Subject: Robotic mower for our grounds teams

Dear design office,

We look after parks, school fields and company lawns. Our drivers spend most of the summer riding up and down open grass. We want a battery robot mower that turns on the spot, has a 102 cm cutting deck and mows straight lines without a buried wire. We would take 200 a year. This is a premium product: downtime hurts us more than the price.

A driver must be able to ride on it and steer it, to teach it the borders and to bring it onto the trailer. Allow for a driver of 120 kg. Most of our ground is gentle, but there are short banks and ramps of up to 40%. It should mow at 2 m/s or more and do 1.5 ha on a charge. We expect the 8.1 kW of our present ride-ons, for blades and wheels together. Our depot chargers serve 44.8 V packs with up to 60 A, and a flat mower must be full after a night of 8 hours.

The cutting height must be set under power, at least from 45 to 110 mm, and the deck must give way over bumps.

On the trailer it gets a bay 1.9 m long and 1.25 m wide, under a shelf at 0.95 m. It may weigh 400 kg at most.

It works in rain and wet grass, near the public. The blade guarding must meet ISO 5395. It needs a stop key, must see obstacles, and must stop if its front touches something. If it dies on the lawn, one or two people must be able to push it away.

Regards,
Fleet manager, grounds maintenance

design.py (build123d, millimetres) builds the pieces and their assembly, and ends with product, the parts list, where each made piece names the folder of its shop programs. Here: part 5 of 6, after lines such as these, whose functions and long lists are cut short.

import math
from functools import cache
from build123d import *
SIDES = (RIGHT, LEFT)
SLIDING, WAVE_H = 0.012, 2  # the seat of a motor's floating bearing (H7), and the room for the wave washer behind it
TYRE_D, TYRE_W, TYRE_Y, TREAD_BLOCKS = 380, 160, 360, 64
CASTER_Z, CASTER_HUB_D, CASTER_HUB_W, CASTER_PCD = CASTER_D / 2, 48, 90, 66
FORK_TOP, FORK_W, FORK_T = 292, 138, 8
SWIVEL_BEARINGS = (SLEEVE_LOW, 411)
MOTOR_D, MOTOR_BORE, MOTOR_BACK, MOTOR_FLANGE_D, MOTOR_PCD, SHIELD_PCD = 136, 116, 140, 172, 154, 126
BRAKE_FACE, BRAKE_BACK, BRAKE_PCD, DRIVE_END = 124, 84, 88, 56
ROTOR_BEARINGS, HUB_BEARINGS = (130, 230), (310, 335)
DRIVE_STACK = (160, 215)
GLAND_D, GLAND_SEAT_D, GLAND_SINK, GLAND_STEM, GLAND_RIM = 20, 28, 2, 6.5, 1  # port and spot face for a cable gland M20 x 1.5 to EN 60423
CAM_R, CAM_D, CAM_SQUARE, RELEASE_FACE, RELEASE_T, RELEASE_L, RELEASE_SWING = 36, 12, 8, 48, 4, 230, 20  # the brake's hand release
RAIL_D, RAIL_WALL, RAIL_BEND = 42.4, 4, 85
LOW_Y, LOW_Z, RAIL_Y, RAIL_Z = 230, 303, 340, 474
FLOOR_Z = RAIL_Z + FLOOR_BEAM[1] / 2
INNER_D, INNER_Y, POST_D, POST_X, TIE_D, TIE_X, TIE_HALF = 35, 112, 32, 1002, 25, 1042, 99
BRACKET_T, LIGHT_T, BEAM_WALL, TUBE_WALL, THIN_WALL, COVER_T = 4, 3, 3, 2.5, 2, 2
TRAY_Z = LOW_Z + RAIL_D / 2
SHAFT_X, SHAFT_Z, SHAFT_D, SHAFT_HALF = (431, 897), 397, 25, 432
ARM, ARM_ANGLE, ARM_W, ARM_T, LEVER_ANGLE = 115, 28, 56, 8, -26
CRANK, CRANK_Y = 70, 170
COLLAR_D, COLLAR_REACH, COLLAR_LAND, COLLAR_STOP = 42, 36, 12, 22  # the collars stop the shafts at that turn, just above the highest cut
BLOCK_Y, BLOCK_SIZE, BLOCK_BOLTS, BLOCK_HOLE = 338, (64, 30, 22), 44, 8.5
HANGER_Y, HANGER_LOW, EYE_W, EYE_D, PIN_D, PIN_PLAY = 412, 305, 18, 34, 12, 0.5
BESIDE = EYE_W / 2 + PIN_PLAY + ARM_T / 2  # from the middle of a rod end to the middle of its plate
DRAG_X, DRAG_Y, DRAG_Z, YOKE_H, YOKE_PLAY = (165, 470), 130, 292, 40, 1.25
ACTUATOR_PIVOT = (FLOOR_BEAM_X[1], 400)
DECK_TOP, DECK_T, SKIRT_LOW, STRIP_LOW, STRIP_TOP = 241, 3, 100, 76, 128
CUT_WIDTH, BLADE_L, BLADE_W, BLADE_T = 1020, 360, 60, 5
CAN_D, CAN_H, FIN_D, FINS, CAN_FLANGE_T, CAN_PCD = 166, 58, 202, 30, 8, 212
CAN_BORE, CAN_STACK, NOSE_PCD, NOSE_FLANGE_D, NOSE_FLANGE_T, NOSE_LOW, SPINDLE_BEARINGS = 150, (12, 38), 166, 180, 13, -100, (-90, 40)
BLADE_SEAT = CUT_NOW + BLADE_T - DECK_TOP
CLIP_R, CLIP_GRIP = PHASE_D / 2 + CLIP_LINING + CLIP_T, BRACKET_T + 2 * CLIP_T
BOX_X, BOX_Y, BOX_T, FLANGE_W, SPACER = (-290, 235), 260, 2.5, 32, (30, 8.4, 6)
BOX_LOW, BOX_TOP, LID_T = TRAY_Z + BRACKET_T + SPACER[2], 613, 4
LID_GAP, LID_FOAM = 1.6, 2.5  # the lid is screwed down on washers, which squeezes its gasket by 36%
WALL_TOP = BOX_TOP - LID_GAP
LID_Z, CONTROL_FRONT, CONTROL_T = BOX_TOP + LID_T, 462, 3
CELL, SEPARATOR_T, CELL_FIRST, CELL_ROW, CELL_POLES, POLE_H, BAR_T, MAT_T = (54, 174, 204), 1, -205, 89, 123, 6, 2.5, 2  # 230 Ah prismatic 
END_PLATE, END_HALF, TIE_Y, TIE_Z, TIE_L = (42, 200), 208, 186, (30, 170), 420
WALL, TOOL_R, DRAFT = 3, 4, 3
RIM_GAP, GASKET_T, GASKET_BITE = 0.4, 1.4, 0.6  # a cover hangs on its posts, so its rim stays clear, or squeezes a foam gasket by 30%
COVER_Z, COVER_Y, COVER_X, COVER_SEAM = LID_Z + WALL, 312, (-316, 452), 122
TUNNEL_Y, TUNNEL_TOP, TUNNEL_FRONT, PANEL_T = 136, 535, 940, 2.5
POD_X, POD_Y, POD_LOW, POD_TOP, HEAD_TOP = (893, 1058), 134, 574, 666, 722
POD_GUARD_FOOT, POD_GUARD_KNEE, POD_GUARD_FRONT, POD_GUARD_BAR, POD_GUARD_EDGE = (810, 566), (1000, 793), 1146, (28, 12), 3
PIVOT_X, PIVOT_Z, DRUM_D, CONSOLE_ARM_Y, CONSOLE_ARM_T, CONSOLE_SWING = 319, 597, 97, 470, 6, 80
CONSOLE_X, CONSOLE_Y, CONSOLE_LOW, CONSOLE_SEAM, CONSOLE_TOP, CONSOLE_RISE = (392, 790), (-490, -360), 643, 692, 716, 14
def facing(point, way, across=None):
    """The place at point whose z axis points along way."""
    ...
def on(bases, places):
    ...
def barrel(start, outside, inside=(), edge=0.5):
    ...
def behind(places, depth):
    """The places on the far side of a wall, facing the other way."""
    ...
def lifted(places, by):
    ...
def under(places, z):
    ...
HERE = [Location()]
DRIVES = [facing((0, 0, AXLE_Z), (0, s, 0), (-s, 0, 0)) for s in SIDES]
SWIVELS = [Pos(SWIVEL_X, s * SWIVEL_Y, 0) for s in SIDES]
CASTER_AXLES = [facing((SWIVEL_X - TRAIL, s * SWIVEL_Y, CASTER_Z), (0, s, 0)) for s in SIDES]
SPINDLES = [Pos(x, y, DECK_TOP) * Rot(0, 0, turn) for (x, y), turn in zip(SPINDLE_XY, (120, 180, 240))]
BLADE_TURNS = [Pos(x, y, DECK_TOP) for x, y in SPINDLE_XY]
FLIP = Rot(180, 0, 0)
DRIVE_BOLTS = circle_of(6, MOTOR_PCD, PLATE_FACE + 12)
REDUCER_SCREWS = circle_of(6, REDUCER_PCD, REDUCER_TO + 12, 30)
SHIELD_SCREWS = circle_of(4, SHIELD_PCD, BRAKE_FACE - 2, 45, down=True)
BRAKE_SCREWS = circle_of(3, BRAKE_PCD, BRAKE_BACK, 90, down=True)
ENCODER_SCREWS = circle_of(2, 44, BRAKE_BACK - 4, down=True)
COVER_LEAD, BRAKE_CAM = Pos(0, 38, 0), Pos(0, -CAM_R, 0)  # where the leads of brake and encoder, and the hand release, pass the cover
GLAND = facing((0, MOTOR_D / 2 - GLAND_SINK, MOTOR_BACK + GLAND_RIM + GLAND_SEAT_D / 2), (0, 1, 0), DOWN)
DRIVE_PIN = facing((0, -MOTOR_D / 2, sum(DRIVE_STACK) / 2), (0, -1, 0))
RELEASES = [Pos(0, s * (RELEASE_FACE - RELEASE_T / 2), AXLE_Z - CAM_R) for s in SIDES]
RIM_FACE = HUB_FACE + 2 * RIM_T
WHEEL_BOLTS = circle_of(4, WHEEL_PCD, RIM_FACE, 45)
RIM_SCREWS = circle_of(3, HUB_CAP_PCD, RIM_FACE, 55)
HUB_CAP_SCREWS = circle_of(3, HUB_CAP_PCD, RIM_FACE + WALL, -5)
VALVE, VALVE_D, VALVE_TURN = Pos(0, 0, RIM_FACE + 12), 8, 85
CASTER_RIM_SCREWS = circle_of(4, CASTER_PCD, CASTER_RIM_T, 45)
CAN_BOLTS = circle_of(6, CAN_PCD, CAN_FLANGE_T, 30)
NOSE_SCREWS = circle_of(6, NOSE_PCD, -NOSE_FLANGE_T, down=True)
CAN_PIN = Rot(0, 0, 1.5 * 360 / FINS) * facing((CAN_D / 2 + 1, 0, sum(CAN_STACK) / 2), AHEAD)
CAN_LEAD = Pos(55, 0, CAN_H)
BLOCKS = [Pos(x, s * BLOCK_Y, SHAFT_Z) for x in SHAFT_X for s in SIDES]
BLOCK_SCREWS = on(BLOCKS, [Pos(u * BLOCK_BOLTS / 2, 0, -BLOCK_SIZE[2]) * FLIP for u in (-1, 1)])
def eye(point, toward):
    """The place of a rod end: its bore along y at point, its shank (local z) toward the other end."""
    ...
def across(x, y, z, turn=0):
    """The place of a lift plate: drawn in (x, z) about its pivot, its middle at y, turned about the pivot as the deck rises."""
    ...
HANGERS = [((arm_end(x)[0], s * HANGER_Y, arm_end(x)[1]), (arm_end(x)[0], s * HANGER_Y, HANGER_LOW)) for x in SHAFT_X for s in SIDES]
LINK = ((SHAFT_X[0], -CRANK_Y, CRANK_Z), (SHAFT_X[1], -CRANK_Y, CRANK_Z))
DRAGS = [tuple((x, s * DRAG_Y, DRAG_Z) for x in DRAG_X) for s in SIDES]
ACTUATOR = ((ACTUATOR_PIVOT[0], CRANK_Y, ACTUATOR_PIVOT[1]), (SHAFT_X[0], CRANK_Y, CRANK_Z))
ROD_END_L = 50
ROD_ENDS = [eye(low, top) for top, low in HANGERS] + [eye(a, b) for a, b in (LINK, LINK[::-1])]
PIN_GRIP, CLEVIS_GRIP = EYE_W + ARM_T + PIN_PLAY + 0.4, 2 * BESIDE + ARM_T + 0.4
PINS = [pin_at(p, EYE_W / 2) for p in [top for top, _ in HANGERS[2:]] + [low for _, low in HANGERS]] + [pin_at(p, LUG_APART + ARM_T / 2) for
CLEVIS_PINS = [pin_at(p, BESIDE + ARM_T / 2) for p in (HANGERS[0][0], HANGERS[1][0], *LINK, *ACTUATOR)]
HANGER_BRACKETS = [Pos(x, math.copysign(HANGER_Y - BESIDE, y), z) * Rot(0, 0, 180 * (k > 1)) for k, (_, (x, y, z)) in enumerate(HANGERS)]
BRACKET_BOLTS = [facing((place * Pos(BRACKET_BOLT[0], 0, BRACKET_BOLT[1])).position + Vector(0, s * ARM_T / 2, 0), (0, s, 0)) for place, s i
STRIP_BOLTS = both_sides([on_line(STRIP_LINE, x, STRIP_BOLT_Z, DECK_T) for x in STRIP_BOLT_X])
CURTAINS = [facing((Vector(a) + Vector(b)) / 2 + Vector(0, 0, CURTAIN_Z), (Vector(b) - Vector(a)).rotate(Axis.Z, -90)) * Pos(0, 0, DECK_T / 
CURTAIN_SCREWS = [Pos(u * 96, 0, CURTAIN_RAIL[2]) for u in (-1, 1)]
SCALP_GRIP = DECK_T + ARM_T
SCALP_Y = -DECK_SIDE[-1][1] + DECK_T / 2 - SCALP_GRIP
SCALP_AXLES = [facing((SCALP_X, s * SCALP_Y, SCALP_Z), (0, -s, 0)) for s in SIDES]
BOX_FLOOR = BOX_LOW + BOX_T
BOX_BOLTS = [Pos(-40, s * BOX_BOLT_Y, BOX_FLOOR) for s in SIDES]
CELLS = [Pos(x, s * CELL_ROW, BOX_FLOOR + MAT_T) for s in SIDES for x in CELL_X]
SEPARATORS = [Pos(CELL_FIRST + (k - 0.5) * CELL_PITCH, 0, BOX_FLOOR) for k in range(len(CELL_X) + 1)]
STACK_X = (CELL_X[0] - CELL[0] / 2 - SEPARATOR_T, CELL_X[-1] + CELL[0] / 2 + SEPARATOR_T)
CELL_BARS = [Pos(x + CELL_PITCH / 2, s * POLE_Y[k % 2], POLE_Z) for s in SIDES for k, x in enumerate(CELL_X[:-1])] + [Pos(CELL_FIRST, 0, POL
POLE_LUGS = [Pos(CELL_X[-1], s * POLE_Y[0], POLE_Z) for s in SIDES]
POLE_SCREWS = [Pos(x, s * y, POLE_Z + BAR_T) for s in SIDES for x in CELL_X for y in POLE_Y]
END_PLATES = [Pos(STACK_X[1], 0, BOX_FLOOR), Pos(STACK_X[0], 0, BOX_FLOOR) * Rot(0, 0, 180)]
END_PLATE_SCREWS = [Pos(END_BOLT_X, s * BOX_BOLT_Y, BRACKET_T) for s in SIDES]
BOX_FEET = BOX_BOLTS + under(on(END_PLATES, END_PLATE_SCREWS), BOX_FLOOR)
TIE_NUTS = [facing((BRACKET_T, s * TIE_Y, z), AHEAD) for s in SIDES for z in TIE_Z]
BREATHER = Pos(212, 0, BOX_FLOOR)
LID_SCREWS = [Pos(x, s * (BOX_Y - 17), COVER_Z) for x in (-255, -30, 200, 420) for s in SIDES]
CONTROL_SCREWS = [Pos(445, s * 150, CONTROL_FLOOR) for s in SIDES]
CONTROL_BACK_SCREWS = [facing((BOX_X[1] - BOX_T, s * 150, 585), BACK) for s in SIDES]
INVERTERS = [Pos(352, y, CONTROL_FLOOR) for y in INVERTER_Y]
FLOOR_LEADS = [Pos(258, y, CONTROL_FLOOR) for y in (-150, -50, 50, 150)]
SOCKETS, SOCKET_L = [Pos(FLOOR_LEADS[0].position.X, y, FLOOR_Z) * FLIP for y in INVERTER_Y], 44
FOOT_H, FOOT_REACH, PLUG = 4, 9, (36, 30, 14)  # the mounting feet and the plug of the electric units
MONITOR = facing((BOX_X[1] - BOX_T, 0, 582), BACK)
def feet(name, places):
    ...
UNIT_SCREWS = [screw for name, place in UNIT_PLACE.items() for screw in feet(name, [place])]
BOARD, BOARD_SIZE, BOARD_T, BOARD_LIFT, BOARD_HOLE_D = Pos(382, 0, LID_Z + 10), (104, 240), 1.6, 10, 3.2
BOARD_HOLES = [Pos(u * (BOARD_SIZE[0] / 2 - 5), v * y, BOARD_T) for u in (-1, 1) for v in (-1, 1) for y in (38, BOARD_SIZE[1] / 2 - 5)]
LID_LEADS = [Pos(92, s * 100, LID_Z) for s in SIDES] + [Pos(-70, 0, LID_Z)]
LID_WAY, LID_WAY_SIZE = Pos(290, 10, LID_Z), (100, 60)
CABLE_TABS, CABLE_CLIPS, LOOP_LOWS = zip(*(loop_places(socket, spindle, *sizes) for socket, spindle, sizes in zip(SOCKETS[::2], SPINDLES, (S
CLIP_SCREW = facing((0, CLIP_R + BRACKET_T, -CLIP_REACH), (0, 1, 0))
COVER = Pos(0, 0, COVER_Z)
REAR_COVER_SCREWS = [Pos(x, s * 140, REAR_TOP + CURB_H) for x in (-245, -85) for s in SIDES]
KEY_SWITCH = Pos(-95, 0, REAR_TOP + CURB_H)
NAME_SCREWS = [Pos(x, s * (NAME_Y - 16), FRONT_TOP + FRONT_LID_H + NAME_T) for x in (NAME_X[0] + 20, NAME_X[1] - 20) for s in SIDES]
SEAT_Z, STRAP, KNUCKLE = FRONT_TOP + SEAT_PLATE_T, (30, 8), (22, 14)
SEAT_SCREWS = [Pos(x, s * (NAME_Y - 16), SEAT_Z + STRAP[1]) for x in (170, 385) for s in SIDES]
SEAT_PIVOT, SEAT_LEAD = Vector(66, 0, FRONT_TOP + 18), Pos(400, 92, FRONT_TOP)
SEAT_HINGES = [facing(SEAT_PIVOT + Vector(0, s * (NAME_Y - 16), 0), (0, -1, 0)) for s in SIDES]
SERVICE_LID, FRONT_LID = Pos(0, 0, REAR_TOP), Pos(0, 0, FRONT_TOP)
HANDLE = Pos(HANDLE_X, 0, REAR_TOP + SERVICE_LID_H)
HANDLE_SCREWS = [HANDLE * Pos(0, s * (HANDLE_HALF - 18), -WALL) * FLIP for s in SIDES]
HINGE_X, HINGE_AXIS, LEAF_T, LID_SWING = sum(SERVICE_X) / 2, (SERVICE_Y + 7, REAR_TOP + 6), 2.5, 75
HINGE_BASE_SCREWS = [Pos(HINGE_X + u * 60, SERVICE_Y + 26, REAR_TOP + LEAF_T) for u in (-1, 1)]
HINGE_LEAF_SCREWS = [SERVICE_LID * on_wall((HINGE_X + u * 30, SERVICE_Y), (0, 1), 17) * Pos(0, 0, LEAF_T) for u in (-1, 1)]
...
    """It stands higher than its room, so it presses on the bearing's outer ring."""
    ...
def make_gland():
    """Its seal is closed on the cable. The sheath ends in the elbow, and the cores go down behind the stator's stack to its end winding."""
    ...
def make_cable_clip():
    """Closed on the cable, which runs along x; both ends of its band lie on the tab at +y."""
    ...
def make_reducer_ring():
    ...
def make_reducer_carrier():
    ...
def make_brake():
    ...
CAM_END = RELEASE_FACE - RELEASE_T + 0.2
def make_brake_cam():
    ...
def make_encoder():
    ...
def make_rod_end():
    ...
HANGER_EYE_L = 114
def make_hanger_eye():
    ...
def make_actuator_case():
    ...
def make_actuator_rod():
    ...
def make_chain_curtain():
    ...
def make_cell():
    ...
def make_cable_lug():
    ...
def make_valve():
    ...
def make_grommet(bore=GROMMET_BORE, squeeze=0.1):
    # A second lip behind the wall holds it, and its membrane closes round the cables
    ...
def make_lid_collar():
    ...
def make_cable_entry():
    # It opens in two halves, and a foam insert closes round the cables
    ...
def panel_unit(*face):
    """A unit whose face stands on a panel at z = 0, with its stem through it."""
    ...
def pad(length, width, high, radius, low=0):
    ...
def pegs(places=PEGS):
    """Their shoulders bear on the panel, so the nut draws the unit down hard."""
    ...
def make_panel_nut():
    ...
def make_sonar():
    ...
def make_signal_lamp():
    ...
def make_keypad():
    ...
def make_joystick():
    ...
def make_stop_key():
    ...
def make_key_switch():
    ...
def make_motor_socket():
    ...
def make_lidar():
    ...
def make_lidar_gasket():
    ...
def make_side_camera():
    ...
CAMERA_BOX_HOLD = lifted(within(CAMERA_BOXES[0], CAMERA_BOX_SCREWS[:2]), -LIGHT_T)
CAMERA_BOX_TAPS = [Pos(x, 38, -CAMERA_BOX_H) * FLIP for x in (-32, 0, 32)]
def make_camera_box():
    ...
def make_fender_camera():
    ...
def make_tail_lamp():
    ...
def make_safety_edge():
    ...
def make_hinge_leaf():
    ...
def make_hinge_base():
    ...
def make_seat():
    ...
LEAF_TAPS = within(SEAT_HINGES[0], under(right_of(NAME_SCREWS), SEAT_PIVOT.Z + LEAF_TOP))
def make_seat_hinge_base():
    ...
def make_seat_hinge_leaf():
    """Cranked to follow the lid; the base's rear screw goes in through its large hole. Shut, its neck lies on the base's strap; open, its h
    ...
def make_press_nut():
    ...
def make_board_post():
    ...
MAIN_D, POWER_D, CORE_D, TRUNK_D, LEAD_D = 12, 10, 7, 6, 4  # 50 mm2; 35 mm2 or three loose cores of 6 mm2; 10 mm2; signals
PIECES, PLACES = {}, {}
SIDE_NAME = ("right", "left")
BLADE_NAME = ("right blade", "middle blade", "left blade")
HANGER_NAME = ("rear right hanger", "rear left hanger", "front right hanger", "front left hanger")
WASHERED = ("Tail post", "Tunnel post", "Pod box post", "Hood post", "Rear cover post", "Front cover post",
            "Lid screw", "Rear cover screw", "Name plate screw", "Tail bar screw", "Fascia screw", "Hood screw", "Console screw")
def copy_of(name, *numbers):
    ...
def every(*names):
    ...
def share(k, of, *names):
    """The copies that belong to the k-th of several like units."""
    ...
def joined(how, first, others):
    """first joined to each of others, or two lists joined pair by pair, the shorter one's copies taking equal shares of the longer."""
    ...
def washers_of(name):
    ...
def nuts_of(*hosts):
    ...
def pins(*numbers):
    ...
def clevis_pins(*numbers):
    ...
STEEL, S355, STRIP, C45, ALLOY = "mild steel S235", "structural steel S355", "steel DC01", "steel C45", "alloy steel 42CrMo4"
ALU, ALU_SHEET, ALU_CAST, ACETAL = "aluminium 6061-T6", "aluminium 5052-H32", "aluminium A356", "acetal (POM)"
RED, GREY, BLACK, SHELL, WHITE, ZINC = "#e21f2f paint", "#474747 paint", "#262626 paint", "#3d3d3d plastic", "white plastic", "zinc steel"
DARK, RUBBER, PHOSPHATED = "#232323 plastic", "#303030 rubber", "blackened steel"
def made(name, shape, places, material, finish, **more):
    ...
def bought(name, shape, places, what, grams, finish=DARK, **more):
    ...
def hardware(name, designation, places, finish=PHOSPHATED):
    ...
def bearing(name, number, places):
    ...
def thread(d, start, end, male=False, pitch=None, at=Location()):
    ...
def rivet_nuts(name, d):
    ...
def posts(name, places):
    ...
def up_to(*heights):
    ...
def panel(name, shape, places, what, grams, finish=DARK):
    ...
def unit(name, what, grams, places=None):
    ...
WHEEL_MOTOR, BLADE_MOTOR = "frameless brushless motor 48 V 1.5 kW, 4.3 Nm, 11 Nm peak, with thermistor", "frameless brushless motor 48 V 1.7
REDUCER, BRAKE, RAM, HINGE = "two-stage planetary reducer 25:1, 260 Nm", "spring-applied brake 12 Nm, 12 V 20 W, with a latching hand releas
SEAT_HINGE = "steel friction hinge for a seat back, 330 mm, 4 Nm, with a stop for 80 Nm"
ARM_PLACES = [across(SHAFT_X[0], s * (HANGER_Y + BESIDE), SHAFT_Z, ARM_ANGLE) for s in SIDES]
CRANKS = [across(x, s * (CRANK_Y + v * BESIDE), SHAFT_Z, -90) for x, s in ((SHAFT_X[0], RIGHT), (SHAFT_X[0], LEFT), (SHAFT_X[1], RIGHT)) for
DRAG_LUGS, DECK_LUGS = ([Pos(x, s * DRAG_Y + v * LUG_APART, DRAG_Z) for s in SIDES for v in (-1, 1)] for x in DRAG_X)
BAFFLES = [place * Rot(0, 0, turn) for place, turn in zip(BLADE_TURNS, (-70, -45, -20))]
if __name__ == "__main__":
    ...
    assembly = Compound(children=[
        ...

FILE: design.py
        *made("Caster sleeve", make_caster_sleeve(), SWIVELS, S355, RED),  # Caster sleeve
        *made("Nose beam", make_nose_beam(), HERE, S355, RED),  # Nose beam
        *made("Nose bar", make_nose_bar(), HERE, STEEL, RED),  # Nose bar
        *made("Inner rail", make_inner_rail(), [on_inner_rail(INNER_FROM.X, s * INNER_Y) * Rot(0, INNER_SLOPE, 0) for s in SIDES], STEEL, RED),  # Inner rail
        *made("Pod tie", make_pod_tie(), [on_inner_rail(TIE_X, 0) * Rot(0, INNER_SLOPE, 0)], STEEL, RED),  # Pod tie
        *made("Pod post", make_pod_post(), [on_inner_rail(POST_X, s * INNER_Y) for s in SIDES], STEEL, RED),  # Pod post
        *made("Pod plate", make_pod_plate(), HERE, STEEL, RED),  # Pod plate
        *made("Side hoop", make_side_hoop(), HERE, STEEL, RED),  # Side hoop
        *made("Hoop gusset", make_hoop_gusset(), [HOOP_GUSSET], STEEL, RED),  # Hoop gusset
        *made("Rear guard", make_rear_guard(), HERE, STEEL, RED),  # Rear guard
        *made("Guard plate", make_guard_plate(), [Pos(0, s * (LOW_Y + (RAIL_D + BRACKET_T) / 2), 0) for s in SIDES], STEEL, RED),  # Guard plate
        *made("Motor plate", make_motor_plate(), DRIVES, STEEL, RED),  # Motor plate
        *made("Battery tray", make_battery_tray(), HERE, STEEL, RED),  # Battery tray
        *made("Rear bracket right", make_rear_bracket_right(), HERE, STEEL, RED),  # Rear bracket right
        *made("Rear bracket left", make_rear_bracket_left(), HERE, STEEL, RED),  # Rear bracket left
        *made("Front bracket right", make_front_bracket_right(), HERE, STEEL, RED),  # Front bracket right
        *made("Front bracket left", make_front_bracket_left(), HERE, STEEL, RED),  # Front bracket left
        *made("Console shelf", make_console_shelf(), HERE, STEEL, RED),  # Console shelf
        *made("Shelf rib", make_shelf_rib(), SHELF_RIBS, STEEL, RED),  # Shelf rib
        *made("Camera guard", make_camera_guard(), CAMERA_BOXES, STEEL, RED),  # Camera guard
        *made("Upper gusset", make_upper_gusset(), GUSSETS, STEEL, RED),  # Upper gusset
        *made("Lower gusset", make_lower_gusset(), GUSSETS, STEEL, RED),  # Lower gusset
        *made("Edge plate", make_edge_plate(), HERE, STEEL, RED),  # Edge plate
        *made("Fascia bracket", make_fascia_bracket(), HERE, STEEL, RED),  # Fascia bracket
        *made("Drag lug", make_drag_lug(), DRAG_LUGS, STEEL, RED),  # Drag lug
        *made("Actuator lug", make_actuator_lug(), [Pos(ACTUATOR_PIVOT[0], CRANK_Y + v * BESIDE, ACTUATOR_PIVOT[1]) for v in (-1, 1)], S355, RED),  # Actuator lug

        *made("Fork right", make_fork_right(), SWIVELS, S355, GREY),  # Fork right
        *made("Fork left", make_fork_left(), SWIVELS, S355, GREY),  # Fork left
        *made("Caster stem", make_caster_stem(), SWIVELS, S355, GREY),  # Caster stem
        *bearing("Swivel bearing inner", "6205", on(SWIVELS, up_to(*SWIVEL_BEARINGS))),  # Swivel bearing inner
        *bearing("Swivel bearing outer", "6205", on(SWIVELS, up_to(*SWIVEL_BEARINGS))),  # Swivel bearing outer
        *made("Stem spacer", make_stem_spacer(), lifted(SWIVELS, SWIVEL_BEARINGS[0] + 15), STEEL, ZINC),  # Stem spacer
        *bought("Stem washer", ring(35, 17, 5), lifted(SWIVELS, SWIVEL_BEARINGS[1] + 15), "hardened thick washer 17 x 35 x 5", 29, PHOSPHATED, material=C45),  # Stem washer
        *hardware("Stem nut", "ISO7040 M16", lifted(SWIVELS, SWIVEL_BEARINGS[1] + 20)),  # Stem nut
        *made("Sleeve cap", make_sleeve_cap(), SWIVELS, ACETAL, "#e21f2f plastic"),  # Sleeve cap
        *made("Caster hub", make_caster_hub(), CASTER_AXLES, ALU, BLACK),  # Caster hub
        *made("Caster rim", make_caster_rim(), on(CASTER_AXLES, [FLIP, Location()]), STRIP, BLACK),  # Caster rim
        *bought("Caster tyre", make_caster_tyre(), CASTER_AXLES, "smooth semi-pneumatic tyre 10.5 x 4.00-4", 1400, RUBBER, material="rubber NR"),  # Caster tyre
        *hardware("Caster rim screw", "ISO7380 M6x12", on(CASTER_AXLES, CASTER_RIM_SCREWS)),  # Caster rim screw
        *bearing("Caster bearing inner", "6203", on(CASTER_AXLES, up_to(-CASTER_HUB_W / 2, CASTER_HUB_W / 2 - 12))),  # Caster bearing inner
        *bearing("Caster bearing outer", "6203", on(CASTER_AXLES, up_to(-CASTER_HUB_W / 2, CASTER_HUB_W / 2 - 12))),  # Caster bearing outer
        *made("Caster axle", make_caster_axle(), lifted(CASTER_AXLES, FORK_T + AXLE_SHORT - FORK_W / 2), C45, ZINC),  # Caster axle
        *made("Distance tube", make_distance_tube(), lifted(CASTER_AXLES, 12 - CASTER_HUB_W / 2), STEEL, ZINC),  # Distance tube
        *made("Caster spacer", make_caster_spacer(), on(CASTER_AXLES, up_to(FORK_T - FORK_W / 2, CASTER_HUB_W / 2)), STEEL, ZINC),  # Caster spacer
        *hardware("Caster bolt", "ISO4017 M12x160", lifted(CASTER_AXLES, FORK_W / 2)),  # Caster bolt
        *hardware("Caster nut", "ISO7040 M12", behind(CASTER_AXLES, FORK_W / 2)),  # Caster nut

        *made("Drive housing", make_drive_housing(), DRIVES, ALU, "black anodised aluminium", threads=[thread(GLAND_D, 0, GLAND_SINK - (MOTOR_D - MOTOR_BORE) / 2, pitch=1.5, at=GLAND)]),  # Drive housing
        *bought("Drive stator", make_stator(MOTOR_BORE, 70, DRIVE_STACK, (147, 226), DRIVE_PIN), DRIVES, WHEEL_MOTOR, 3300, "copper"),  # Drive stator
        *bought("Stator pin", make_stator_pin(), on(DRIVES, [DRIVE_PIN]) + on(SPINDLES, [CAN_PIN]), "grooved pin ISO 8740 5x14", 2.2, "steel", material="steel"),  # Stator pin
        *bought("Motor gland", make_gland(), on(DRIVES, [GLAND]), "swivel elbow cable gland M20x1.5 with O-ring, IP68, large range for cable of 11 to 15 mm", 90, "nickel", threads=[thread(GLAND_D, 0, -GLAND_STEM, True, 1.5)]),  # Motor gland
        *bought("Drive rotor", ring(69, 30, 53), lifted(DRIVES, 159), WHEEL_MOTOR, 1200, "steel", material="steel"),  # Drive rotor
        *made("Rotor shaft", make_rotor_shaft(), DRIVES, C45, "steel"),  # Rotor shaft
        *bearing("Rotor bearing inner", "6204", on(DRIVES, up_to(*ROTOR_BEARINGS))),  # Rotor bearing inner
        *bearing("Rotor bearing outer", "6204", on(DRIVES, up_to(*ROTOR_BEARINGS))),  # Rotor bearing outer
        *bought("Rotor wave washer", make_wave_washer(46.5), lifted(DRIVES, ROTOR_BEARINGS[0] - WAVE_H), "wave washer for a 47 mm bearing, 3 mm free, 130 N", 1.5, PHOSPHATED, material="spring steel", flexible=True),  # Rotor wave washer
        *made("Drive shield", make_drive_shield(), DRIVES, ALU, "black anodised aluminium"),  # Drive shield
        *bought("Rotor key", make_key(SUN_KEY), on(DRIVES, [key_at(SUN_KEY), key_at(BRAKE_KEY)]), "parallel key DIN 6885 A 5x5x16", 3, "steel", material=C45),  # Rotor key
        *bought("Brake", make_brake(), DRIVES, BRAKE, 1700, "steel", threads=[thread(4, -4, -16, at=p) for p in ENCODER_SCREWS]),  # Brake
        *bought("Brake hub", keyed_hub(32, BRAKE_KEY, 100, 122), DRIVES, BRAKE, 110, "steel"),  # Brake hub
        *bought("Brake cam", make_brake_cam(), on(DRIVES, [BRAKE_CAM]), BRAKE, 50, "steel", threads=[thread(5, CAM_END, CAM_END + 12)]),  # Brake cam
        *hardware("Brake screw", "ISO4762 M5x50", on(DRIVES, BRAKE_SCREWS)),  # Brake screw
        *hardware("Encoder magnet", "MAGNET 6x3", lifted(DRIVES, BRAKE_BACK - 1), "nickel"),  # Encoder magnet
        *bought("Encoder", make_encoder(), DRIVES, "magnetic shaft encoder 14 bit, 5 V", 40),  # Encoder
        *hardware("Encoder screw", "ISO4762 M4x12", on(DRIVES, ENCODER_SCREWS)),  # Encoder screw
        *made("Drive cover", make_drive_cover(), lifted(DRIVES, DRIVE_END), ALU_SHEET, "black anodised aluminium"),  # Drive cover
        *hardware("Shield screw", "ISO4762 M5x30", on(DRIVES, SHIELD_SCREWS)),  # Shield screw
        *bought("Drive grommet", make_grommet(), on(DRIVES, [COVER_LEAD * Pos(0, 0, DRIVE_END) * FLIP]), "rubber grommet 24 x 17", 3, RUBBER, material="rubber EPDM"),  # Drive grommet
        *bought("Cam seal", make_grommet(CAM_D, 0.9), on(DRIVES, [BRAKE_CAM * Pos(0, 0, DRIVE_END) * FLIP]), "rubber grommet 24 x 12", 4, RUBBER, material="rubber EPDM"),  # Cam seal
        *made("Release lever", make_release_lever(), RELEASES, STEEL, ZINC),  # Release lever
        *hardware("Release screw", "ISO7380 M5x10", on(DRIVES, [BRAKE_CAM * Pos(0, 0, RELEASE_FACE - RELEASE_T) * FLIP])),  # Release screw
        *bought("Reducer ring", make_reducer_ring(), DRIVES, REDUCER, 3100, "steel"),  # Reducer ring
        *bought("Reducer sun", keyed_hub(30, SUN_KEY, 249, 272), DRIVES, REDUCER, 90, "steel"),  # Reducer sun
        *bought("Reducer carrier", make_reducer_carrier(), DRIVES, REDUCER, 290, "steel"),  # Reducer carrier
        *made("Axle housing", make_axle_housing(), DRIVES, ALU, "black anodised aluminium"),  # Axle housing
        *bearing("Hub bearing inner", "32006", on(DRIVES, up_to(*HUB_BEARINGS))),  # Hub bearing inner
        *bearing("Hub bearing outer", "32006", on(DRIVES, up_to(*HUB_BEARINGS))),  # Hub bearing outer
        *bought("Hub seal", ring(56.2, 38, 7), lifted(DRIVES, HUB_BEARINGS[1] + 20), "double-lip shaft seal 38x56x7", 15, RUBBER, material="rubber NBR"),  # Hub seal
        *made("Stub axle", make_stub_axle(), DRIVES, ALLOY, PHOSPHATED),  # Stub axle
        *bought("Axle nut", ring(45, 30, 7), lifted(DRIVES, HUB_BEARINGS[0] - 7), "self-locking shaft nut M30x1.5", 45, "steel", material="steel", threads=[thread(30, 0, 7, pitch=1.5)]),  # Axle nut
        *hardware("Reducer screw", "ISO4762 M6x70", on(DRIVES, REDUCER_SCREWS)),  # Reducer screw
        *hardware("Drive bolt", "ISO4762 M8x20", on(DRIVES, DRIVE_BOLTS)),  # Drive bolt
        *made("Rim inner", make_rim_inner(), on(DRIVES, [RIM_JOINT * FLIP]), STRIP, BLACK),  # Rim inner
        *made("Rim outer", make_rim_outer(), on(DRIVES, [RIM_JOINT]), STRIP, BLACK),  # Rim outer
        *bought("Rear tyre", make_rear_tyre(), lifted(DRIVES, TYRE_Y), "turf tyre 15 x 6.50-7 with tube, 1.4 bar", 3600, RUBBER, material="rubber NR"),  # Rear tyre
        *bought("Tyre valve", make_valve(), on(DRIVES, [VALVE * Rot(0, 0, VALVE_TURN)]), "angled tyre valve with cap", 12),  # Tyre valve
        *hardware("Rim screw", "ISO7380 M6x12", on(DRIVES, RIM_SCREWS)),  # Rim screw
        *hardware("Wheel bolt", "ISO4017 M10x16", on(DRIVES, WHEEL_BOLTS)),  # Wheel bolt
        *made("Hub cap", make_hub_cap(), lifted(DRIVES, RIM_FACE), "ASA", SHELL),  # Hub cap
        *hardware("Hub cap screw", "ISO7380 M5x16", on(DRIVES, HUB_CAP_SCREWS)),  # Hub cap screw

        *made("Deck top", make_deck_top(), HERE, STEEL, BLACK),  # Deck top
        *made("Side skirt right", make_side_skirt_right(), HERE, STEEL, GREY),  # Side skirt right
        *made("Side skirt left", make_side_skirt_left(), HERE, STEEL, GREY),  # Side skirt left
        *made("Front skirt", make_front_skirt(), HERE, STEEL, GREY),  # Front skirt
        *bought("Chain curtain", make_chain_curtain(), CURTAINS, "chain guard 240 x 100, 4 mm chain on a hollow rail", 650, PHOSPHATED),  # Chain curtain
        *hardware("Curtain screw", "ISO7380 M6x25", on(CURTAINS, CURTAIN_SCREWS), ZINC),  # Curtain screw
        *made("Rear deflector", make_rear_deflector(), HERE, STEEL, BLACK),  # Rear deflector
        *made("Rear tube", make_rear_tube(), [facing((REAR_TUBE.X, 0, REAR_TUBE.Y), (0, 1, 0))], STEEL, BLACK),  # Rear tube
        *made("Baffle", make_baffle(), BAFFLES, STEEL, BLACK),  # Baffle
        *made("Hanger bracket", make_hanger_bracket(), HANGER_BRACKETS, STEEL, GREY),  # Hanger bracket
        *hardware("Bracket bolt", "ISO4017 M10x25", BRACKET_BOLTS, ZINC),  # Bracket bolt
        *hardware("Bracket nut", "ISO7040 M10", behind(BRACKET_BOLTS, ARM_T)),  # Bracket nut
        *made("Deck lug", make_deck_lug(), DECK_LUGS, STEEL, BLACK),  # Deck lug
        *made("Motor shield", make_motor_shield(), [BLADE_TURNS[1] * Rot(0, 0, turn) for turn in (0, 180)], STEEL, BLACK),  # Motor shield
        *made("Tie down right", make_tie_down_right(), HERE, STEEL, GREY),  # Tie down right
        *made("Tie down left", make_tie_down_left(), HERE, STEEL, GREY),  # Tie down left
        *made("Edge strip right", make_edge_strip_right(), HERE, STEEL, GREY),  # Edge strip right
        *made("Edge strip left", make_edge_strip_left(), HERE, STEEL, GREY),  # Edge strip left
        *hardware("Strip bolt", "ISO7380 M6x12", STRIP_BOLTS, ZINC),  # Strip bolt
        *made("Scalp bracket", make_scalp_bracket(), [Pos(0, s * (SCALP_Y + ARM_T / 2), 0) for s in SIDES], S355, GREY),  # Scalp bracket

        *made("Scalp wheel", make_scalp_wheel(), lifted(SCALP_AXLES, SCALP_GAP), ACETAL, SHELL),  # Scalp wheel
        *made("Scalp axle", make_scalp_axle(), SCALP_AXLES, C45, ZINC),  # Scalp axle
        *made("Scalp spacer", make_scalp_spacer(), SCALP_AXLES, STEEL, ZINC),  # Scalp spacer
        *hardware("Scalp nut", "ISO7040 M10", behind(SCALP_AXLES, SCALP_GRIP)),  # Scalp nut

        *made("Blade motor housing", make_blade_motor_housing(), SPINDLES, ALU_CAST, BLACK),  # Blade motor housing
        *bought("Blade stator", make_stator(CAN_BORE, 96, CAN_STACK, (5, 48), CAN_PIN), SPINDLES, BLADE_MOTOR, 2400, "copper"),  # Blade stator
        *bought("Blade rotor", ring(95, 32, 26), lifted(BLADE_TURNS, 11), BLADE_MOTOR, 1150, "steel", material="steel"),  # Blade rotor
        *made("Spindle shaft", make_spindle_shaft(), BLADE_TURNS, C45, PHOSPHATED),  # Spindle shaft
        *bearing("Spindle bearing inner", "6205", on(BLADE_TURNS, up_to(*SPINDLE_BEARINGS))),  # Spindle bearing inner
        *bearing("Spindle bearing outer", "6205", on(BLADE_TURNS, up_to(*SPINDLE_BEARINGS))),  # Spindle bearing outer
        *bought("Spindle wave washer", make_wave_washer(51.5), lifted(SPINDLES, SPINDLE_BEARINGS[1] + 15), "wave washer for a 52 mm bearing, 3 mm free, 150 N", 1.6, PHOSPHATED, material="spring steel", flexible=True),  # Spindle wave washer
        *made("Spindle nose", make_spindle_nose(), SPINDLES, ALU, "aluminium"),  # Spindle nose
        *hardware("Nose screw", "ISO4762 M6x25", on(SPINDLES, NOSE_SCREWS)),  # Nose screw
        *bought("Spindle seal", ring(45.2, 32, 7), lifted(BLADE_TURNS, NOSE_LOW + 1), "lip seal 32x45x7", 9, RUBBER, material="rubber NBR"),  # Spindle seal
        *bought("Motor grommet", make_grommet(), on(SPINDLES, [CAN_LEAD]), "rubber grommet 24 x 17", 3, RUBBER, material="rubber EPDM"),  # Motor grommet
        *made("Cable tab", make_cable_tab(), CABLE_TABS, STEEL, BLACK),  # Cable tab
        *bought("Cable clip", make_cable_clip(), CABLE_CLIPS, "rubber-lined P-clip for 14 mm cable, band 20 mm, long lug for M8, black zinc", 22, PHOSPHATED, material="steel"),  # Cable clip
        *hardware("Cable clip screw", "ISO4762 M8x20", on(CABLE_CLIPS, [CLIP_SCREW])),  # Cable clip screw
        *hardware("Cable clip nut", "ISO7040 M8", behind(on(CABLE_CLIPS, [CLIP_SCREW]), CLIP_GRIP)),  # Cable clip nut
        *hardware("Motor bolt", "ISO4762 M8x25", on(SPINDLES, CAN_BOLTS)),  # Motor bolt
        *hardware("Motor nut", "ISO7040 M8", behind(on(SPINDLES, CAN_BOLTS), CAN_FLANGE_T + DECK_T)),  # Motor nut
        *made("Seal sleeve", make_seal_sleeve(), lifted(BLADE_TURNS, ADAPTER_TOP + COVER_T), C45, PHOSPHATED),  # Seal sleeve
        *made("Grass cup", make_grass_cup(), lifted(BLADE_TURNS, ADAPTER_TOP), STRIP, ZINC),  # Grass cup
        *bought("Blade key", make_key(BLADE_KEY), on(BLADE_TURNS, [key_at(BLADE_KEY)]), "parallel key DIN 6885 A 6x6x25", 7, "steel", material=C45),  # Blade key
        *made("Blade adapter", make_blade_adapter(), BLADE_TURNS, C45, ZINC),  # Blade adapter
        *made("Blade", make_blade(), lifted(BLADE_TURNS, BLADE_SEAT - BLADE_T), ALLOY, BLACK),  # Blade
        *made("Blade washer", make_blade_washer(), lifted(BLADE_TURNS, BLADE_SEAT - BLADE_T - 4), STEEL, ZINC),  # Blade washer
        *hardware("Blade bolt", "ISO4017 M10x35", behind(BLADE_TURNS, BLADE_T + 4 - BLADE_SEAT), ZINC),  # Blade bolt

        *made("Lift shaft", make_lift_shaft(), [facing((x, 0, SHAFT_Z), (0, 1, 0)) for x in SHAFT_X], S355, GREY),  # Lift shaft
        *made("Lift arm", make_lift_arm(), ARM_PLACES, STEEL, GREY),  # Lift arm
        *made("Lift arm inner", make_lift_arm_inner(), [across(x, s * (HANGER_Y - BESIDE), SHAFT_Z, ARM_ANGLE) for x in SHAFT_X for s in SIDES], STEEL, BLACK),  # Lift arm inner
        *made("Service lever", make_service_lever(), [across(SHAFT_X[1], s * (SHAFT_HALF - ARM_T / 2), SHAFT_Z, LEVER_ANGLE) for s in SIDES], STEEL, GREY),  # Service lever
        *made("Lift crank", make_lift_crank(), CRANKS, S355, GREY),  # Lift crank
        *made("Shaft collar", make_shaft_collar(), [across(x, s * (BLOCK_Y + (BLOCK_SIZE[1] + ARM_T) / 2 + 0.5), SHAFT_Z, -COLLAR_STOP) for x in SHAFT_X for s in SIDES], STEEL, GREY),  # Shaft collar
        *made("Bearing block", make_bearing_block(), on(BLOCKS, [Location(), FLIP]), ACETAL, DARK),  # Bearing block
        *hardware("Block washer", "ISO7089 M8", BLOCK_SCREWS),  # Block washer
        *hardware("Block screw", "ISO4762 M8x60", lifted(BLOCK_SCREWS, WASHER[8][2])),  # Block screw
        *bought("Hanger eye", make_hanger_eye(), [eye(*ends) for ends in HANGERS], "male rod eye M12, long shank, plain bush 12", 150, GREY, material="steel", threads=[thread(12, 40, HANGER_EYE_L, True)]),  # Hanger eye
        *bought("Rod end", make_rod_end(), ROD_ENDS, "female rod eye M12, plain bush 12", 110, GREY, material="steel", threads=[thread(12, ROD_END_L, 24)]),  # Rod end
        *hardware("Rod nut", "ISO4035 M12", lifted(ROD_ENDS, ROD_END_L)),  # Rod nut
        *hardware("Coupling rod", "ROD M12x400", [eye(*LINK) * Pos(0, 0, (SHAFT_X[1] - SHAFT_X[0] + 400) / 2)]),  # Coupling rod
        *made("Yoke arm", make_yoke_arm(), [Pos(back) for back, _ in DRAGS], S355, BLACK),  # Yoke arm
        *made("Yoke web", make_yoke_web(), up_to(DRAG_Z), STEEL, BLACK),  # Yoke web
        *bought("Actuator case", make_actuator_case(), [eye(*ACTUATOR)], RAM, 1700),  # Actuator case
        *bought("Actuator rod", make_actuator_rod(), [eye(*ACTUATOR)], RAM, 400, "steel"),  # Actuator rod
        *made("Pivot pin", make_pivot_pin(), PINS, C45, PHOSPHATED),  # Pivot pin
        *made("Clevis pin", make_clevis_pin(), CLEVIS_PINS, C45, PHOSPHATED),  # Clevis pin
        *hardware("Pin clip", "DIN6799 9", lifted(PINS, -PIN_GRIP - 1.125) + lifted(CLEVIS_PINS, -CLEVIS_GRIP - 1.125)),  # Pin clip

        *bought("Box spacer", ring(*SPACER), under(BOX_FEET, TRAY_Z + BRACKET_T), "steel spacer 8.4 x 30 x 6", 31, ZINC, material="steel"),  # Box spacer
        *made("Battery tub", make_battery_tub(), HERE, STEEL, GREY),  # Battery tub
        *made("Battery side right", make_battery_side_right(), HERE, STRIP, GREY),  # Battery side right
        *made("Battery side left", make_battery_side_left(), HERE, STRIP, GREY),  # Battery side left
        *hardware("Battery bolt", "ISO4762 M8x20", BOX_BOLTS),  # Battery bolt
        *bought("Breather", make_grommet(3), [BREATHER], "rubber drain and breather valve for a 24 mm hole", 4, RUBBER, material="rubber EPDM"),  # Breather
        *made("Cell mat", make_cell_mat(), up_to(BOX_FLOOR), "rubber EPDM", RUBBER),  # Cell mat
        *made("Separator", make_separator(), SEPARATORS, "PC V0", DARK),  # Separator
        *bought("Cell", make_cell(), CELLS, "LiFePO4 prismatic cell 3.2 V 230 Ah", 4150, "blue plastic", threads=[thread(6, 0, -POLE_H, at=Pos(0, v * CELL_POLES / 2, CELL[2] + POLE_H)) for v in (-1, 1)]),  # Cell
        *made("End plate", make_end_plate(), END_PLATES, S355, ZINC),  # End plate
        *hardware("Tie rod", f"ROD M8x{TIE_L}", on([Pos((sum(STACK_X) + TIE_L) / 2 - BRACKET_T, 0, BOX_FLOOR)], TIE_NUTS), ZINC),  # Tie rod
        *hardware("Tie nut", "ISO7040 M8", on(END_PLATES, TIE_NUTS), ZINC),  # Tie nut
        *hardware("End plate screw", "ISO4762 M8x25", on(END_PLATES, END_PLATE_SCREWS)),  # End plate screw
        *made("Cell bar", make_cell_bar(), CELL_BARS, "copper", "copper"),  # Cell bar
        *bought("Cable lug", make_cable_lug(), POLE_LUGS, "cable lug 50 mm2 M6", 30, "tin", material="copper"),  # Cable lug
        *hardware("Pole screw", "ISO4762 M6x8", POLE_SCREWS, ZINC),  # Pole screw
        *unit("Cell monitor", "battery protection and cell monitor 14S with four thermistors, CAN, and enable outputs for charge and discharge", 180, [MONITOR]),  # Cell monitor
        *hardware("Monitor screw", "ISO4762 M5x16", feet("Cell monitor", [MONITOR])),  # Monitor screw
        *hardware("Monitor nut", "ISO7040 M5", behind(feet("Cell monitor", [MONITOR]), FOOT_H + BOX_T + CONTROL_T)),  # Monitor nut
        *made("Controller box", make_controller_box(), HERE, ALU_SHEET, GREY),  # Controller box
        *made("Controller side right", make_controller_side_right(), HERE, ALU_SHEET, GREY),  # Controller side right
        *made("Controller side left", make_controller_side_left(), HERE, ALU_SHEET, GREY),  # Controller side left
        *hardware("Controller box screw", "ISO4762 M6x12", CONTROL_SCREWS + CONTROL_BACK_SCREWS),  # Controller box screw
        *unit("Inverter", "sealed brushless motor inverter 48 V, 50 A, 120 A peak, CAN, with a safe stop input that brakes and then cuts the torque", 750, INVERTERS),  # Inverter
        *made("Heat sink", make_heat_sink(), under(INVERTERS, FLOOR_Z), "aluminium 6063-T6", "black anodised aluminium"),  # Heat sink
        *hardware("Inverter screw", "ISO4762 M5x16", feet("Inverter", INVERTERS)),  # Inverter screw
        *panel("Motor socket", make_motor_socket(), SOCKETS, "sealed motor socket M20 with its keyed plug, 3 x 70 A and 7 signal pins", 70),  # Motor socket
        *bought("Box grommet", make_grommet(), [*FLOOR_LEADS, *TUNNEL_LEADS, SIDE_LEAD, *FENDER_LEADS, TAIL_LEAD], "rubber grommet 24 x 17", 3, RUBBER, material="rubber EPDM"),  # Box grommet
        *made("Battery lid", make_battery_lid(), HERE, ALU_SHEET, "aluminium"),  # Battery lid
        *made("Lid gasket", make_lid_gasket(), up_to(BOX_TOP - LID_FOAM), "foam", RUBBER),  # Lid gasket
        *hardware("Gasket stop", "ISO7089 M6", under(LID_SCREWS, WALL_TOP)),  # Gasket stop
        *bought("Lid collar", make_lid_collar(), [LID_WAY], "oblong rubber cable collar 100 x 60", 12, RUBBER, material="rubber EPDM"),  # Lid collar
        *bought("Lid grommet", make_grommet(), LID_LEADS, "rubber grommet 24 x 17", 3, RUBBER, material="rubber EPDM"),  # Lid grommet
        *unit("Main fuse", "fuse 250 A 80 V in a holder", 220),  # Main fuse
        *unit("Disconnect", "battery service disconnect switch 250 A", 380),  # Disconnect
        *unit("Contactor", "DC contactor 250 A with precharge, coil 12 V 3 W", 480),  # Contactor
        *unit("Charge socket", "charging socket 58 V 60 A with pilot contact and cap", 260),  # Charge socket
        *unit("Charge relay", "charge relay 80 A with fuse, coil fed by the charger, with enable input", 250),  # Charge relay
        *unit("Converter", "DC-DC converter 48 V to 12 V 25 A with a 15 A input fuse and enable input", 800),  # Converter
        *unit("Fuse box", "power distribution box 48 V with five 80 A fuses and return bar", 450),  # Fuse box
        *unit("Computer", "sealed navigation computer 12 V 30 W with inertial sensor", 950),  # Computer
        *unit("Receiver", "RTK satellite receiver with mobile modem 12 V 4 W", 300),  # Receiver
        *hardware("Unit screw", "ISO4762 M5x12", UNIT_SCREWS),  # Unit screw
        *bought("Board post", make_board_post(), under(on([BOARD], BOARD_HOLES), LID_Z), "hexagon spacer M3 x 10, male and female", 2, "brass", material="brass", threads=[thread(3, 0, -6, True), thread(3, BOARD_LIFT, 3)]),  # Board post
        *made("Safety board", make_safety_board(), [BOARD], "FR4", "green"),  # Safety board
        *hardware("Board screw", "ISO7380 M3x6", on([BOARD], BOARD_HOLES), ZINC),  # Board screw

        *made("Decking", make_decking(), [DECKING], "ASA", "#5a5a5a plastic"),  # Decking
        *hardware("Lid screw", "ISO7380 M6x20", lifted(LID_SCREWS, SEAT)),  # Lid screw
        *made("Cover gasket", make_cover_gasket(), [COVER], "foam", RUBBER),  # Cover gasket
        *bought("Cable entry", make_cable_entry(), [COVER * Pos(COVER_SEAM, 0)], "split rubber cable entry 72 x 80", 90, RUBBER, material="rubber EPDM"),  # Cable entry
        *posts("Rear cover post", under(REAR_COVER_SCREWS, LID_Z + SEAT)),  # Rear cover post
        *posts("Front cover post", under(SEAT_SCREWS, LID_Z + SEAT)),  # Front cover post
        *made("Rear cover", make_rear_cover(), [COVER], "ASA", SHELL),  # Rear cover
        *hardware("Rear cover screw", "ISO7380 M6x12", lifted(REAR_COVER_SCREWS, SEAT)),  # Rear cover screw
        *panel("Key switch", make_key_switch(), [KEY_SWITCH], "sealed key switch 60 V 1 A, M20", 45),  # Key switch
        *made("Front cover", make_front_cover(), [COVER], "ASA", SHELL),  # Front cover
        *made("Seat plate", make_seat_plate(), HERE, ALU_SHEET, "aluminium"),  # Seat plate
        *bought("Seat grommet", make_grommet(LEAD_D + 2), [SEAT_LEAD], "rubber grommet 24 x 6", 4, RUBBER, material="rubber EPDM"),  # Seat grommet
        *bought("Seat", make_seat(), up_to(SEAT_Z), "self-adhesive seat pad 280 x 300 with a changeover presence switch", 450, RUBBER),  # Seat
        *bought("Seat hinge base", make_seat_hinge_base(), SEAT_HINGES, SEAT_HINGE, 670, BLACK),  # Seat hinge base
        *bought("Seat hinge leaf", make_seat_hinge_leaf(), SEAT_HINGES, SEAT_HINGE, 590, BLACK, threads=[thread(6, 0, -STRAP[1], at=p) for p in LEAF_TAPS]),  # Seat hinge leaf
        *hardware("Seat screw", "ISO7380 M6x25", SEAT_SCREWS),  # Seat screw
        *made("Front lid", make_front_lid(), [FRONT_LID], "ASA", SHELL),  # Front lid
        *made("Name plate", make_name_plate(), HERE, "ASA", SHELL),  # Name plate
        *hardware("Name plate screw", "ISO7380 M6x16", lifted(NAME_SCREWS, SEAT)),  # Name plate screw
        *made("Latch block", make_latch_block(), LATCHES, "ASA", SHELL),  # Latch block
        *hardware("Latch screw", "TAPPING 4.8x16", LATCH_SCREWS),  # Latch screw
        *made("Service lid", make_service_lid(), [SERVICE_LID], "ASA", SHELL),  # Service lid
        *made("Lid handle", make_lid_handle(), [HANDLE], "ASA", SHELL),  # Lid handle
        *hardware("Handle screw", "TAPPING 4.2x12", HANDLE_SCREWS),  # Handle screw
        *bought("Hinge base", make_hinge_base(), HERE, HINGE, 90, BLACK),  # Hinge base
        *bought("Hinge leaf", make_hinge_leaf(), HERE, HINGE, 70, BLACK),  # Hinge leaf
        *hardware("Hinge screw", "ISO7380 M5x10", HINGE_BASE_SCREWS + HINGE_LEAF_SCREWS),  # Hinge screw
        *bought("Hinge nut", make_press_nut(), behind(HINGE_BASE_SCREWS + HINGE_LEAF_SCREWS, LEAF_T + WALL), "flanged press-in nut M5 for plastics", 3, "brass", material="brass", threads=[thread(5, 0.2 - WALL, 3)]),  # Hinge nut
        *made("Lamp bezel", make_lamp_bezel(), lifted(SIGNAL_LAMPS, GASKET_T), ACETAL, SHELL),  # Lamp bezel
        *panel("Signal lamp", make_signal_lamp(), lifted(SIGNAL_LAMPS, GASKET_T + BEZEL_T), "LED signal lamp 12 V 2 W, M20", 35, WHITE),  # Signal lamp
        *made("Tail bar", make_tail_bar(), [TAIL_BAR], "ASA", SHELL),  # Tail bar
        *posts("Tail post", lifted(TAIL_BAR_SCREWS, SEAT - TAIL_BAR_DEPTH - 8)),  # Tail post
        *hardware("Tail bar screw", "ISO7380 M6x12", lifted(TAIL_BAR_SCREWS, SEAT)),  # Tail bar screw
        *panel("Rear camera", make_sonar(), lifted(TAIL_SENSORS[2:], GASKET_T), "wide-angle camera 12 V 1 W, M20", 40),  # Rear camera
        *made("Fender right", make_fender_right(), HERE, "HDPE", SHELL),  # Fender right
        *made("Fender left", make_fender_left(), HERE, "HDPE", SHELL),  # Fender left
        *hardware("Fender screw", "ISO7380 M6x12", FENDER_SCREWS),  # Fender screw
        *made("Cup", make_cup(), CUPS, "HDPE", SHELL),  # Cup
        *bought("Fender camera", make_fender_camera(), FENDER_CAMERAS, "wide-angle camera 12 V 1 W", 45),  # Fender camera
        *bought("Tail lamp", make_tail_lamp(), TAIL_LAMPS, "LED tail lamp 12 V 2 W", 50, WHITE),  # Tail lamp
        *hardware("Fender fitting screw", "ISO7380 M4x10", FITTING_SCREWS),  # Fender fitting screw

        *made("Footplate right", make_footplate_right(), HERE, STEEL, BLACK),  # Footplate right
        *made("Footplate left", make_footplate_left(), HERE, STEEL, BLACK),  # Footplate left
        *hardware("Footplate screw", "ISO7380 M6x12", FOOT_SCREWS, ZINC),  # Footplate screw
        *made("Tunnel", make_tunnel(), HERE, STEEL, GREY),  # Tunnel
        *posts("Tunnel post", under(TUNNEL_SCREWS, FLOOR_Z + SEAT)),  # Tunnel post
        *hardware("Tunnel screw", "ISO7380 M6x12", TUNNEL_SCREWS),  # Tunnel screw
        *made("Ramp", make_ramp(), HERE, STEEL, GREY),  # Ramp
        *hardware("Ramp screw", "ISO7380 M6x12", RAMP_SCREWS),  # Ramp screw
        *made("Pod guard", make_pod_guard(), HERE, STEEL, RED),  # Pod guard
        *hardware("Pod guard screw", "ISO7380 M8x25", POD_GUARD_SCREWS),  # Pod guard screw
        *hardware("Pod guard nut", "ISO7040 M8", behind(POD_GUARD_SCREWS, POD_GUARD_BAR[1] + PANEL_T)),  # Pod guard nut
        *posts("Pod box post", under(POD_POSTS, POD_PLATE_Z + SEAT)),  # Pod box post
        *made("Pod box", make_pod_box(), [POD], "ASA", SHELL),  # Pod box
        *made("Pod head", make_pod_head(), [HEAD], "ASA", SHELL),  # Pod head
        *posts("Head post", POD_POSTS),  # Head post
        *bought("Lidar gasket", make_lidar_gasket(), lifted([LIDAR], -GASKET_BITE), "foam gasket 100 x 32 x 2 thick", 0.5, RUBBER, material="foam"),  # Lidar gasket
        *bought("Lidar", make_lidar(), lifted([LIDAR], GASKET_T), "solid-state laser scanner 12 V 10 W", 480, threads=[thread(5, 0, 12, at=Pos(u * 32, 0)) for u in (-1, 1)]),  # Lidar

        *hardware("Lidar screw", "ISO4762 M5x12", LIDAR_SCREWS),  # Lidar screw
        *made("Ground plate", make_ground_plate(), [CAP], ALU_SHEET, "aluminium"),  # Ground plate
        *hardware("Ground plate screw", "ISO7380 M6x12", under(POD_POSTS, HEAD_TOP + GROUND_T)),  # Ground plate screw
        *panel("Antenna", panel_unit(barrel(0, [(110, 38)], edge=8)), [ANTENNA], "multiband satellite antenna, M20", 260, WHITE),  # Antenna
        *made("Antenna cap", make_antenna_cap(), [CAP], "ASA", WHITE),  # Antenna cap
        *hardware("Cap screw", "ISO7380 M4x12", CAP_SCREWS, ZINC),  # Cap screw

        *made("Fascia", make_fascia(), [FASCIA], "ASA", SHELL),  # Fascia
        *hardware("Fascia screw", "ISO7380 M6x16", lifted(FASCIA_SCREWS, SEAT)),  # Fascia screw
        *panel("Headlamp", panel_unit(pad(112, 23, 4, 6), *pegs()), lifted(HEADLAMPS, GASKET_T), "LED headlamp 12 V 5 W, M20", 60, WHITE),  # Headlamp
        *panel("Sonar", make_sonar(), lifted(NOSE_SONARS + TAIL_SENSORS[:2], GASKET_T), "ultrasonic sensor 12 V, M20", 25),  # Sonar
        *made("Nose hood", make_nose_hood(), [HOOD], "ASA", SHELL),  # Nose hood
        *posts("Hood post", under(HOOD_SCREWS, NOSE_BEAM_TOP + SEAT)),  # Hood post
        *hardware("Hood screw", "ISO7380 M6x12", lifted(HOOD_SCREWS, SEAT)),  # Hood screw
        *bought("Safety edge", make_safety_edge(), HERE, "pressure-sensitive safety edge 900 mm on its rail, with an 8k2 end resistor", 1200, RUBBER, threads=[thread(6, -BRACKET_T, -16, at=p) for p in EDGE_SCREWS]),  # Safety edge
        *hardware("Edge screw", "ISO7380 M6x12", EDGE_SCREWS),  # Edge screw
        *bought("Camera box", make_camera_box(), CAMERA_BOXES, "side radar and camera link 12 V 3 W", 420, threads=[thread(5, 0, -depth, at=p) for places, depth in ((CAMERA_BOX_HOLD, 10), (CAMERA_BOX_TAPS, 6)) for p in places]),  # Camera box
        *hardware("Camera box screw", "ISO7380 M5x10", CAMERA_BOX_SCREWS),  # Camera box screw
        *bought("Side camera", make_side_camera(), SIDE_CAMERAS, "hooded side camera 12 V 2 W", 330, SHELL),  # Side camera
        *hardware("Camera screw", "ISO4762 M5x12", CAMERA_SCREWS),  # Camera screw

        *made("Pivot stand", make_pivot_stand(), HERE, STEEL, GREY),  # Pivot stand
        *hardware("Stand bolt", "ISO4017 M8x20", STAND_BOLTS),  # Stand bolt
        *hardware("Pivot bolt", "ISO4017 M12x35", behind([PIVOT], CONSOLE_ARM_T + WASHER_T + STAND_T)),  # Pivot bolt
        *made("Friction washer", make_friction_washer(), lifted([PIVOT], -CONSOLE_ARM_T - WASHER_T), ACETAL, DARK),  # Friction washer
        *made("Console arm", make_console_arm(), HERE, S355, GREY),  # Console arm
        *hardware("Stop pin", "ISO2338 12x16", [PIVOT * STOP_PIN], "steel"),  # Stop pin
        *bought("Pivot spring", ring(25, 12.2, SPRING_T, 0), [PIVOT], "two nested disc springs DIN 2093 25 x 12.2 x 1.5, 5800 N", 8.8, PHOSPHATED, material="spring steel"),  # Pivot spring
        *hardware("Pivot washer", "ISO7089 M12", lifted([PIVOT], SPRING_T)),  # Pivot washer
        *hardware("Pivot nut", "ISO7040 M12", lifted([PIVOT], SPRING_T + WASHER[12][2])),  # Pivot nut
        *made("Pivot drum", make_pivot_drum(), [PIVOT], ALU, GREY),  # Pivot drum
        *hardware("Drum screw", "ISO4762 M6x35", on([PIVOT], DRUM_SCREWS)),  # Drum screw
        *made("Console bracket", make_console_bracket(), HERE, STEEL, GREY),  # Console bracket
        *hardware("Arm screw", "ISO7380 M8x20", ARM_SCREWS),  # Arm screw
        *made("Console tub", make_console_tub(), [CONSOLE_LOWER], "ASA", SHELL),  # Console tub
        *bought("Console grommet", make_grommet(), [CONSOLE_LEAD], "rubber grommet 24 x 17", 3, RUBBER, material="rubber EPDM"),  # Console grommet
        *posts("Console post", under(CONSOLE_SCREWS[:2], CONSOLE_LOW + WALL)),  # Console post
        *posts("Console post long", under(CONSOLE_SCREWS[2:], CONSOLE_LOW + WALL)),  # Console post long
        *made("Console shell", make_console_shell(), [CONSOLE_UPPER], "ASA", SHELL),  # Console shell
        *hardware("Console screw", "ISO7380 M6x12", lifted(CONSOLE_SCREWS, SEAT)),  # Console screw
        *panel("Keypad", make_keypad(), lifted([KEYPAD], GASKET_T), "sealed keypad with rotary knob, CAN", 90, WHITE),  # Keypad
        *panel("Display", panel_unit(pad(104, 108, 2, 3), *pegs()), lifted([DISPLAY], GASKET_T), "sealed display 5 inch 12 V 3 W, CAN", 160, "#bdbdbd plastic"),  # Display
        *panel("Joystick", make_joystick(), lifted([JOYSTICK], GASKET_T), "two-axis Hall joystick with boot, CAN", 170),  # Joystick
        *panel("Stop key", make_stop_key(), lifted([STOP_KEY], GASKET_T), "latching emergency stop, two normally closed contacts", 70, "#e21f2f plastic"),  # Stop key
        *hardware("Washer", "ISO7089 M6", [place * Pos(0, 0, -SEAT) for name in WASHERED for place in PLACES[name]]),  # Washer
        *rivet_nuts("Rivet nut M4", 4),  # Rivet nut M4
        *rivet_nuts("Rivet nut M5", 5),  # Rivet nut M5
        *rivet_nuts("Rivet nut M6", 6),  # Rivet nut M6
        *rivet_nuts("Rivet nut M8", 8),  # Rivet nut M8
        *bought("Panel gasket", ring(30, STEM_HOLE, GASKET_T + GASKET_BITE, 0), lifted(TAIL_SENSORS + HEADLAMPS + NOSE_SONARS + [KEYPAD, DISPLAY, JOYSTICK, STOP_KEY] + SIGNAL_LAMPS, -GASKET_BITE), "foam sealing washer M20, 2 thick", 0.1, RUBBER, material="foam"),  # Panel gasket
        *bought("Panel nut", make_panel_nut(), behind(SIGNAL_LAMPS + TAIL_SENSORS + HEADLAMPS + NOSE_SONARS + [ANTENNA, KEYPAD, DISPLAY, JOYSTICK, STOP_KEY, *SOCKETS, KEY_SWITCH], WALL), "lock nut M20x1.5", 4, threads=[thread(STEM_D, 0, 5, pitch=1.5)]),  # Panel nut
    ])

    def rod_ends(*numbers):
        return copy_of("Rod end", *numbers) + copy_of("Rod nut", *numbers)

    rear_levers = every("Lift arm") + copy_of("Lift arm inner", 1, 2) + copy_of("Lift crank", 1, 2, 3, 4) + copy_of("Shaft collar", 1, 2)
    front_levers = every("Service lever") + copy_of("Lift arm inner", 3, 4) + copy_of("Lift crank", 5, 6) + copy_of("Shaft collar", 3, 4)
    bodies = {
        "frame": ["Rail right-1"],
        **{f"{side} wheel": share(k, 2, "Stub axle", "Axle nut", "Reducer carrier", "Hub bearing inner", "Rim inner", "Rim outer", "Rear tyre", "Tyre valve", "Rim screw", "Wheel bolt", "Hub cap", "Hub cap screw") + nuts_of(f"Rim inner-{k + 1}")
           for k, side in enumerate(SIDE_NAME)},
        **{f"{side} rotor": share(k, 2, "Rotor shaft", "Drive rotor", "Rotor bearing inner", "Rotor key", "Brake hub", "Encoder magnet", "Reducer sun") for k, side in enumerate(SIDE_NAME)},
        **{f"{side} fork": share(k, 2, "Fork right", "Fork left", "Caster stem", "Swivel bearing inner", "Stem spacer", "Stem washer", "Stem nut", "Caster bearing inner", "Caster axle", "Distance tube", "Caster spacer", "Caster bolt", "Caster nut") for k, side in enumerate(SIDE_NAME)},
        **{f"{side} caster wheel": share(k, 2, "Caster hub", "Caster rim", "Caster tyre", "Caster rim screw", "Caster bearing outer") for k, side in enumerate(SIDE_NAME)},
        **{f"{side} brake release": share(k, 2, "Brake cam", "Release lever", "Release screw") for k, side in enumerate(SIDE_NAME)},
        "rear lift shaft": ["Lift shaft-1", *rear_levers, *clevis_pins(1, 2, 3, 6)],
        "front lift shaft": ["Lift shaft-2", *front_levers, *pins(1, 2), *clevis_pins(4)],
        **{name: [f"Hanger eye-{k + 1}", *rod_ends(k + 1)] for k, name in enumerate(HANGER_NAME)},
        "coupling link": ["Coupling rod-1", *rod_ends(5, 6)],
        "yoke": every("Yoke arm", "Yoke web"),
        "actuator": every("Actuator case"),
        "actuator rod": every("Actuator rod"),
        "deck": [*every("Deck top", "Side skirt right", "Side skirt left", "Front skirt", "Rear deflector", "Rear tube", "Baffle", "Hanger bracket", "Deck lug", "Motor shield", "Tie down right", "Tie down left",
                        "Chain curtain", "Curtain screw", "Edge strip right", "Edge strip left", "Strip bolt", "Bracket bolt", "Bracket nut", "Scalp bracket", "Scalp axle", "Scalp spacer", "Scalp nut", "Blade motor housing", "Blade stator", "Spindle bearing outer", "Spindle nose", "Nose screw",
                        "Spindle seal", "Spindle wave washer", "Motor grommet", "Motor bolt", "Motor nut", "Cable tab", "Cable clip", "Cable clip screw", "Cable clip nut"), *copy_of("Stator pin", 3, 4, 5), *pins(3, 4, 5, 6, 8, 10), *nuts_of("Side skirt right-1", "Side skirt left-1", "Front skirt-1")],
        **{name: share(k, 3, "Spindle shaft", "Blade rotor", "Spindle bearing inner", "Seal sleeve", "Grass cup", "Blade key", "Blade adapter", "Blade", "Blade washer", "Blade bolt") for k, name in enumerate(BLADE_NAME)},
        **{f"{side} scalp wheel": [f"Scalp wheel-{k + 1}"] for k, side in enumerate(SIDE_NAME)},
        "console": [*every("Console arm", "Stop pin", "Pivot drum", "Drum screw", "Console bracket", "Arm screw", "Console tub", "Console grommet", "Console post", "Console post long", "Console shell", "Console screw",
                           "Keypad", "Display", "Joystick", "Stop key"), *copy_of("Panel nut", 13, 14, 15, 16), *copy_of("Panel gasket", 10, 11, 12, 13), *washers_of("Console screw"), *nuts_of("Console bracket-1")],
        "service lid": [*every("Service lid", "Lid handle", "Handle screw", "Hinge leaf"), *copy_of("Hinge screw", 3, 4), *copy_of("Hinge nut", 3, 4)],
        "front lid": [*every("Front lid", "Name plate", "Name plate screw", "Latch block", "Latch screw", "Seat hinge leaf"), *washers_of("Name plate screw")],
    }
    rails, skirts = every("Rail right", "Rail left"), every("Side skirt right", "Side skirt left")
    # Screws without a lock nut are set with thread locker; those on plastic covers are tightened to 1.2 Nm, which bears on the cover with 19 MPa.
    joins = [
        *(join for rail in rails for join in joined("weld", rail, every("Axle beam", "Floor beam rear", "Floor beam front", "Battery tray"))),
        *(join for names in (["Caster sleeve"], ["Upper gusset"], ["Lower gusset"], ["Motor plate"], ["Guard plate"], ["Camera guard"], ["Rear bracket right", "Rear bracket left"], ["Front bracket right", "Front bracket left"])
          for join in joined("weld", rails, every(*names))),
        *(join for name in ("Nose beam", "Nose bar", "Upper gusset", "Lower gusset") for join in joined("weld", every("Caster sleeve"), every(name))),
        *(join for beam in every("Axle beam") for join in joined("weld", beam, every("Motor plate"))),
        *(join for name in ("Floor beam front", "Nose beam", "Pod tie", "Pod post") for join in joined("weld", every("Inner rail"), every(name))),
        *joined("weld", "Pod plate-1", every("Pod post")), *joined("weld", "Rear guard-1", every("Guard plate")), *joined("weld", "Rail right-1", every("Side hoop")),
        *joined("weld", "Nose beam-1", every("Edge plate", "Fascia bracket")), *joined("weld", "Axle beam-2", every("Drag lug")), *joined("weld", "Rear bracket right-1", every("Console shelf")),
        *joined("weld", "Floor beam rear-1", every("Rear bracket right", "Rear bracket left")), *joined("weld", "Floor beam front-1", every("Actuator lug")),
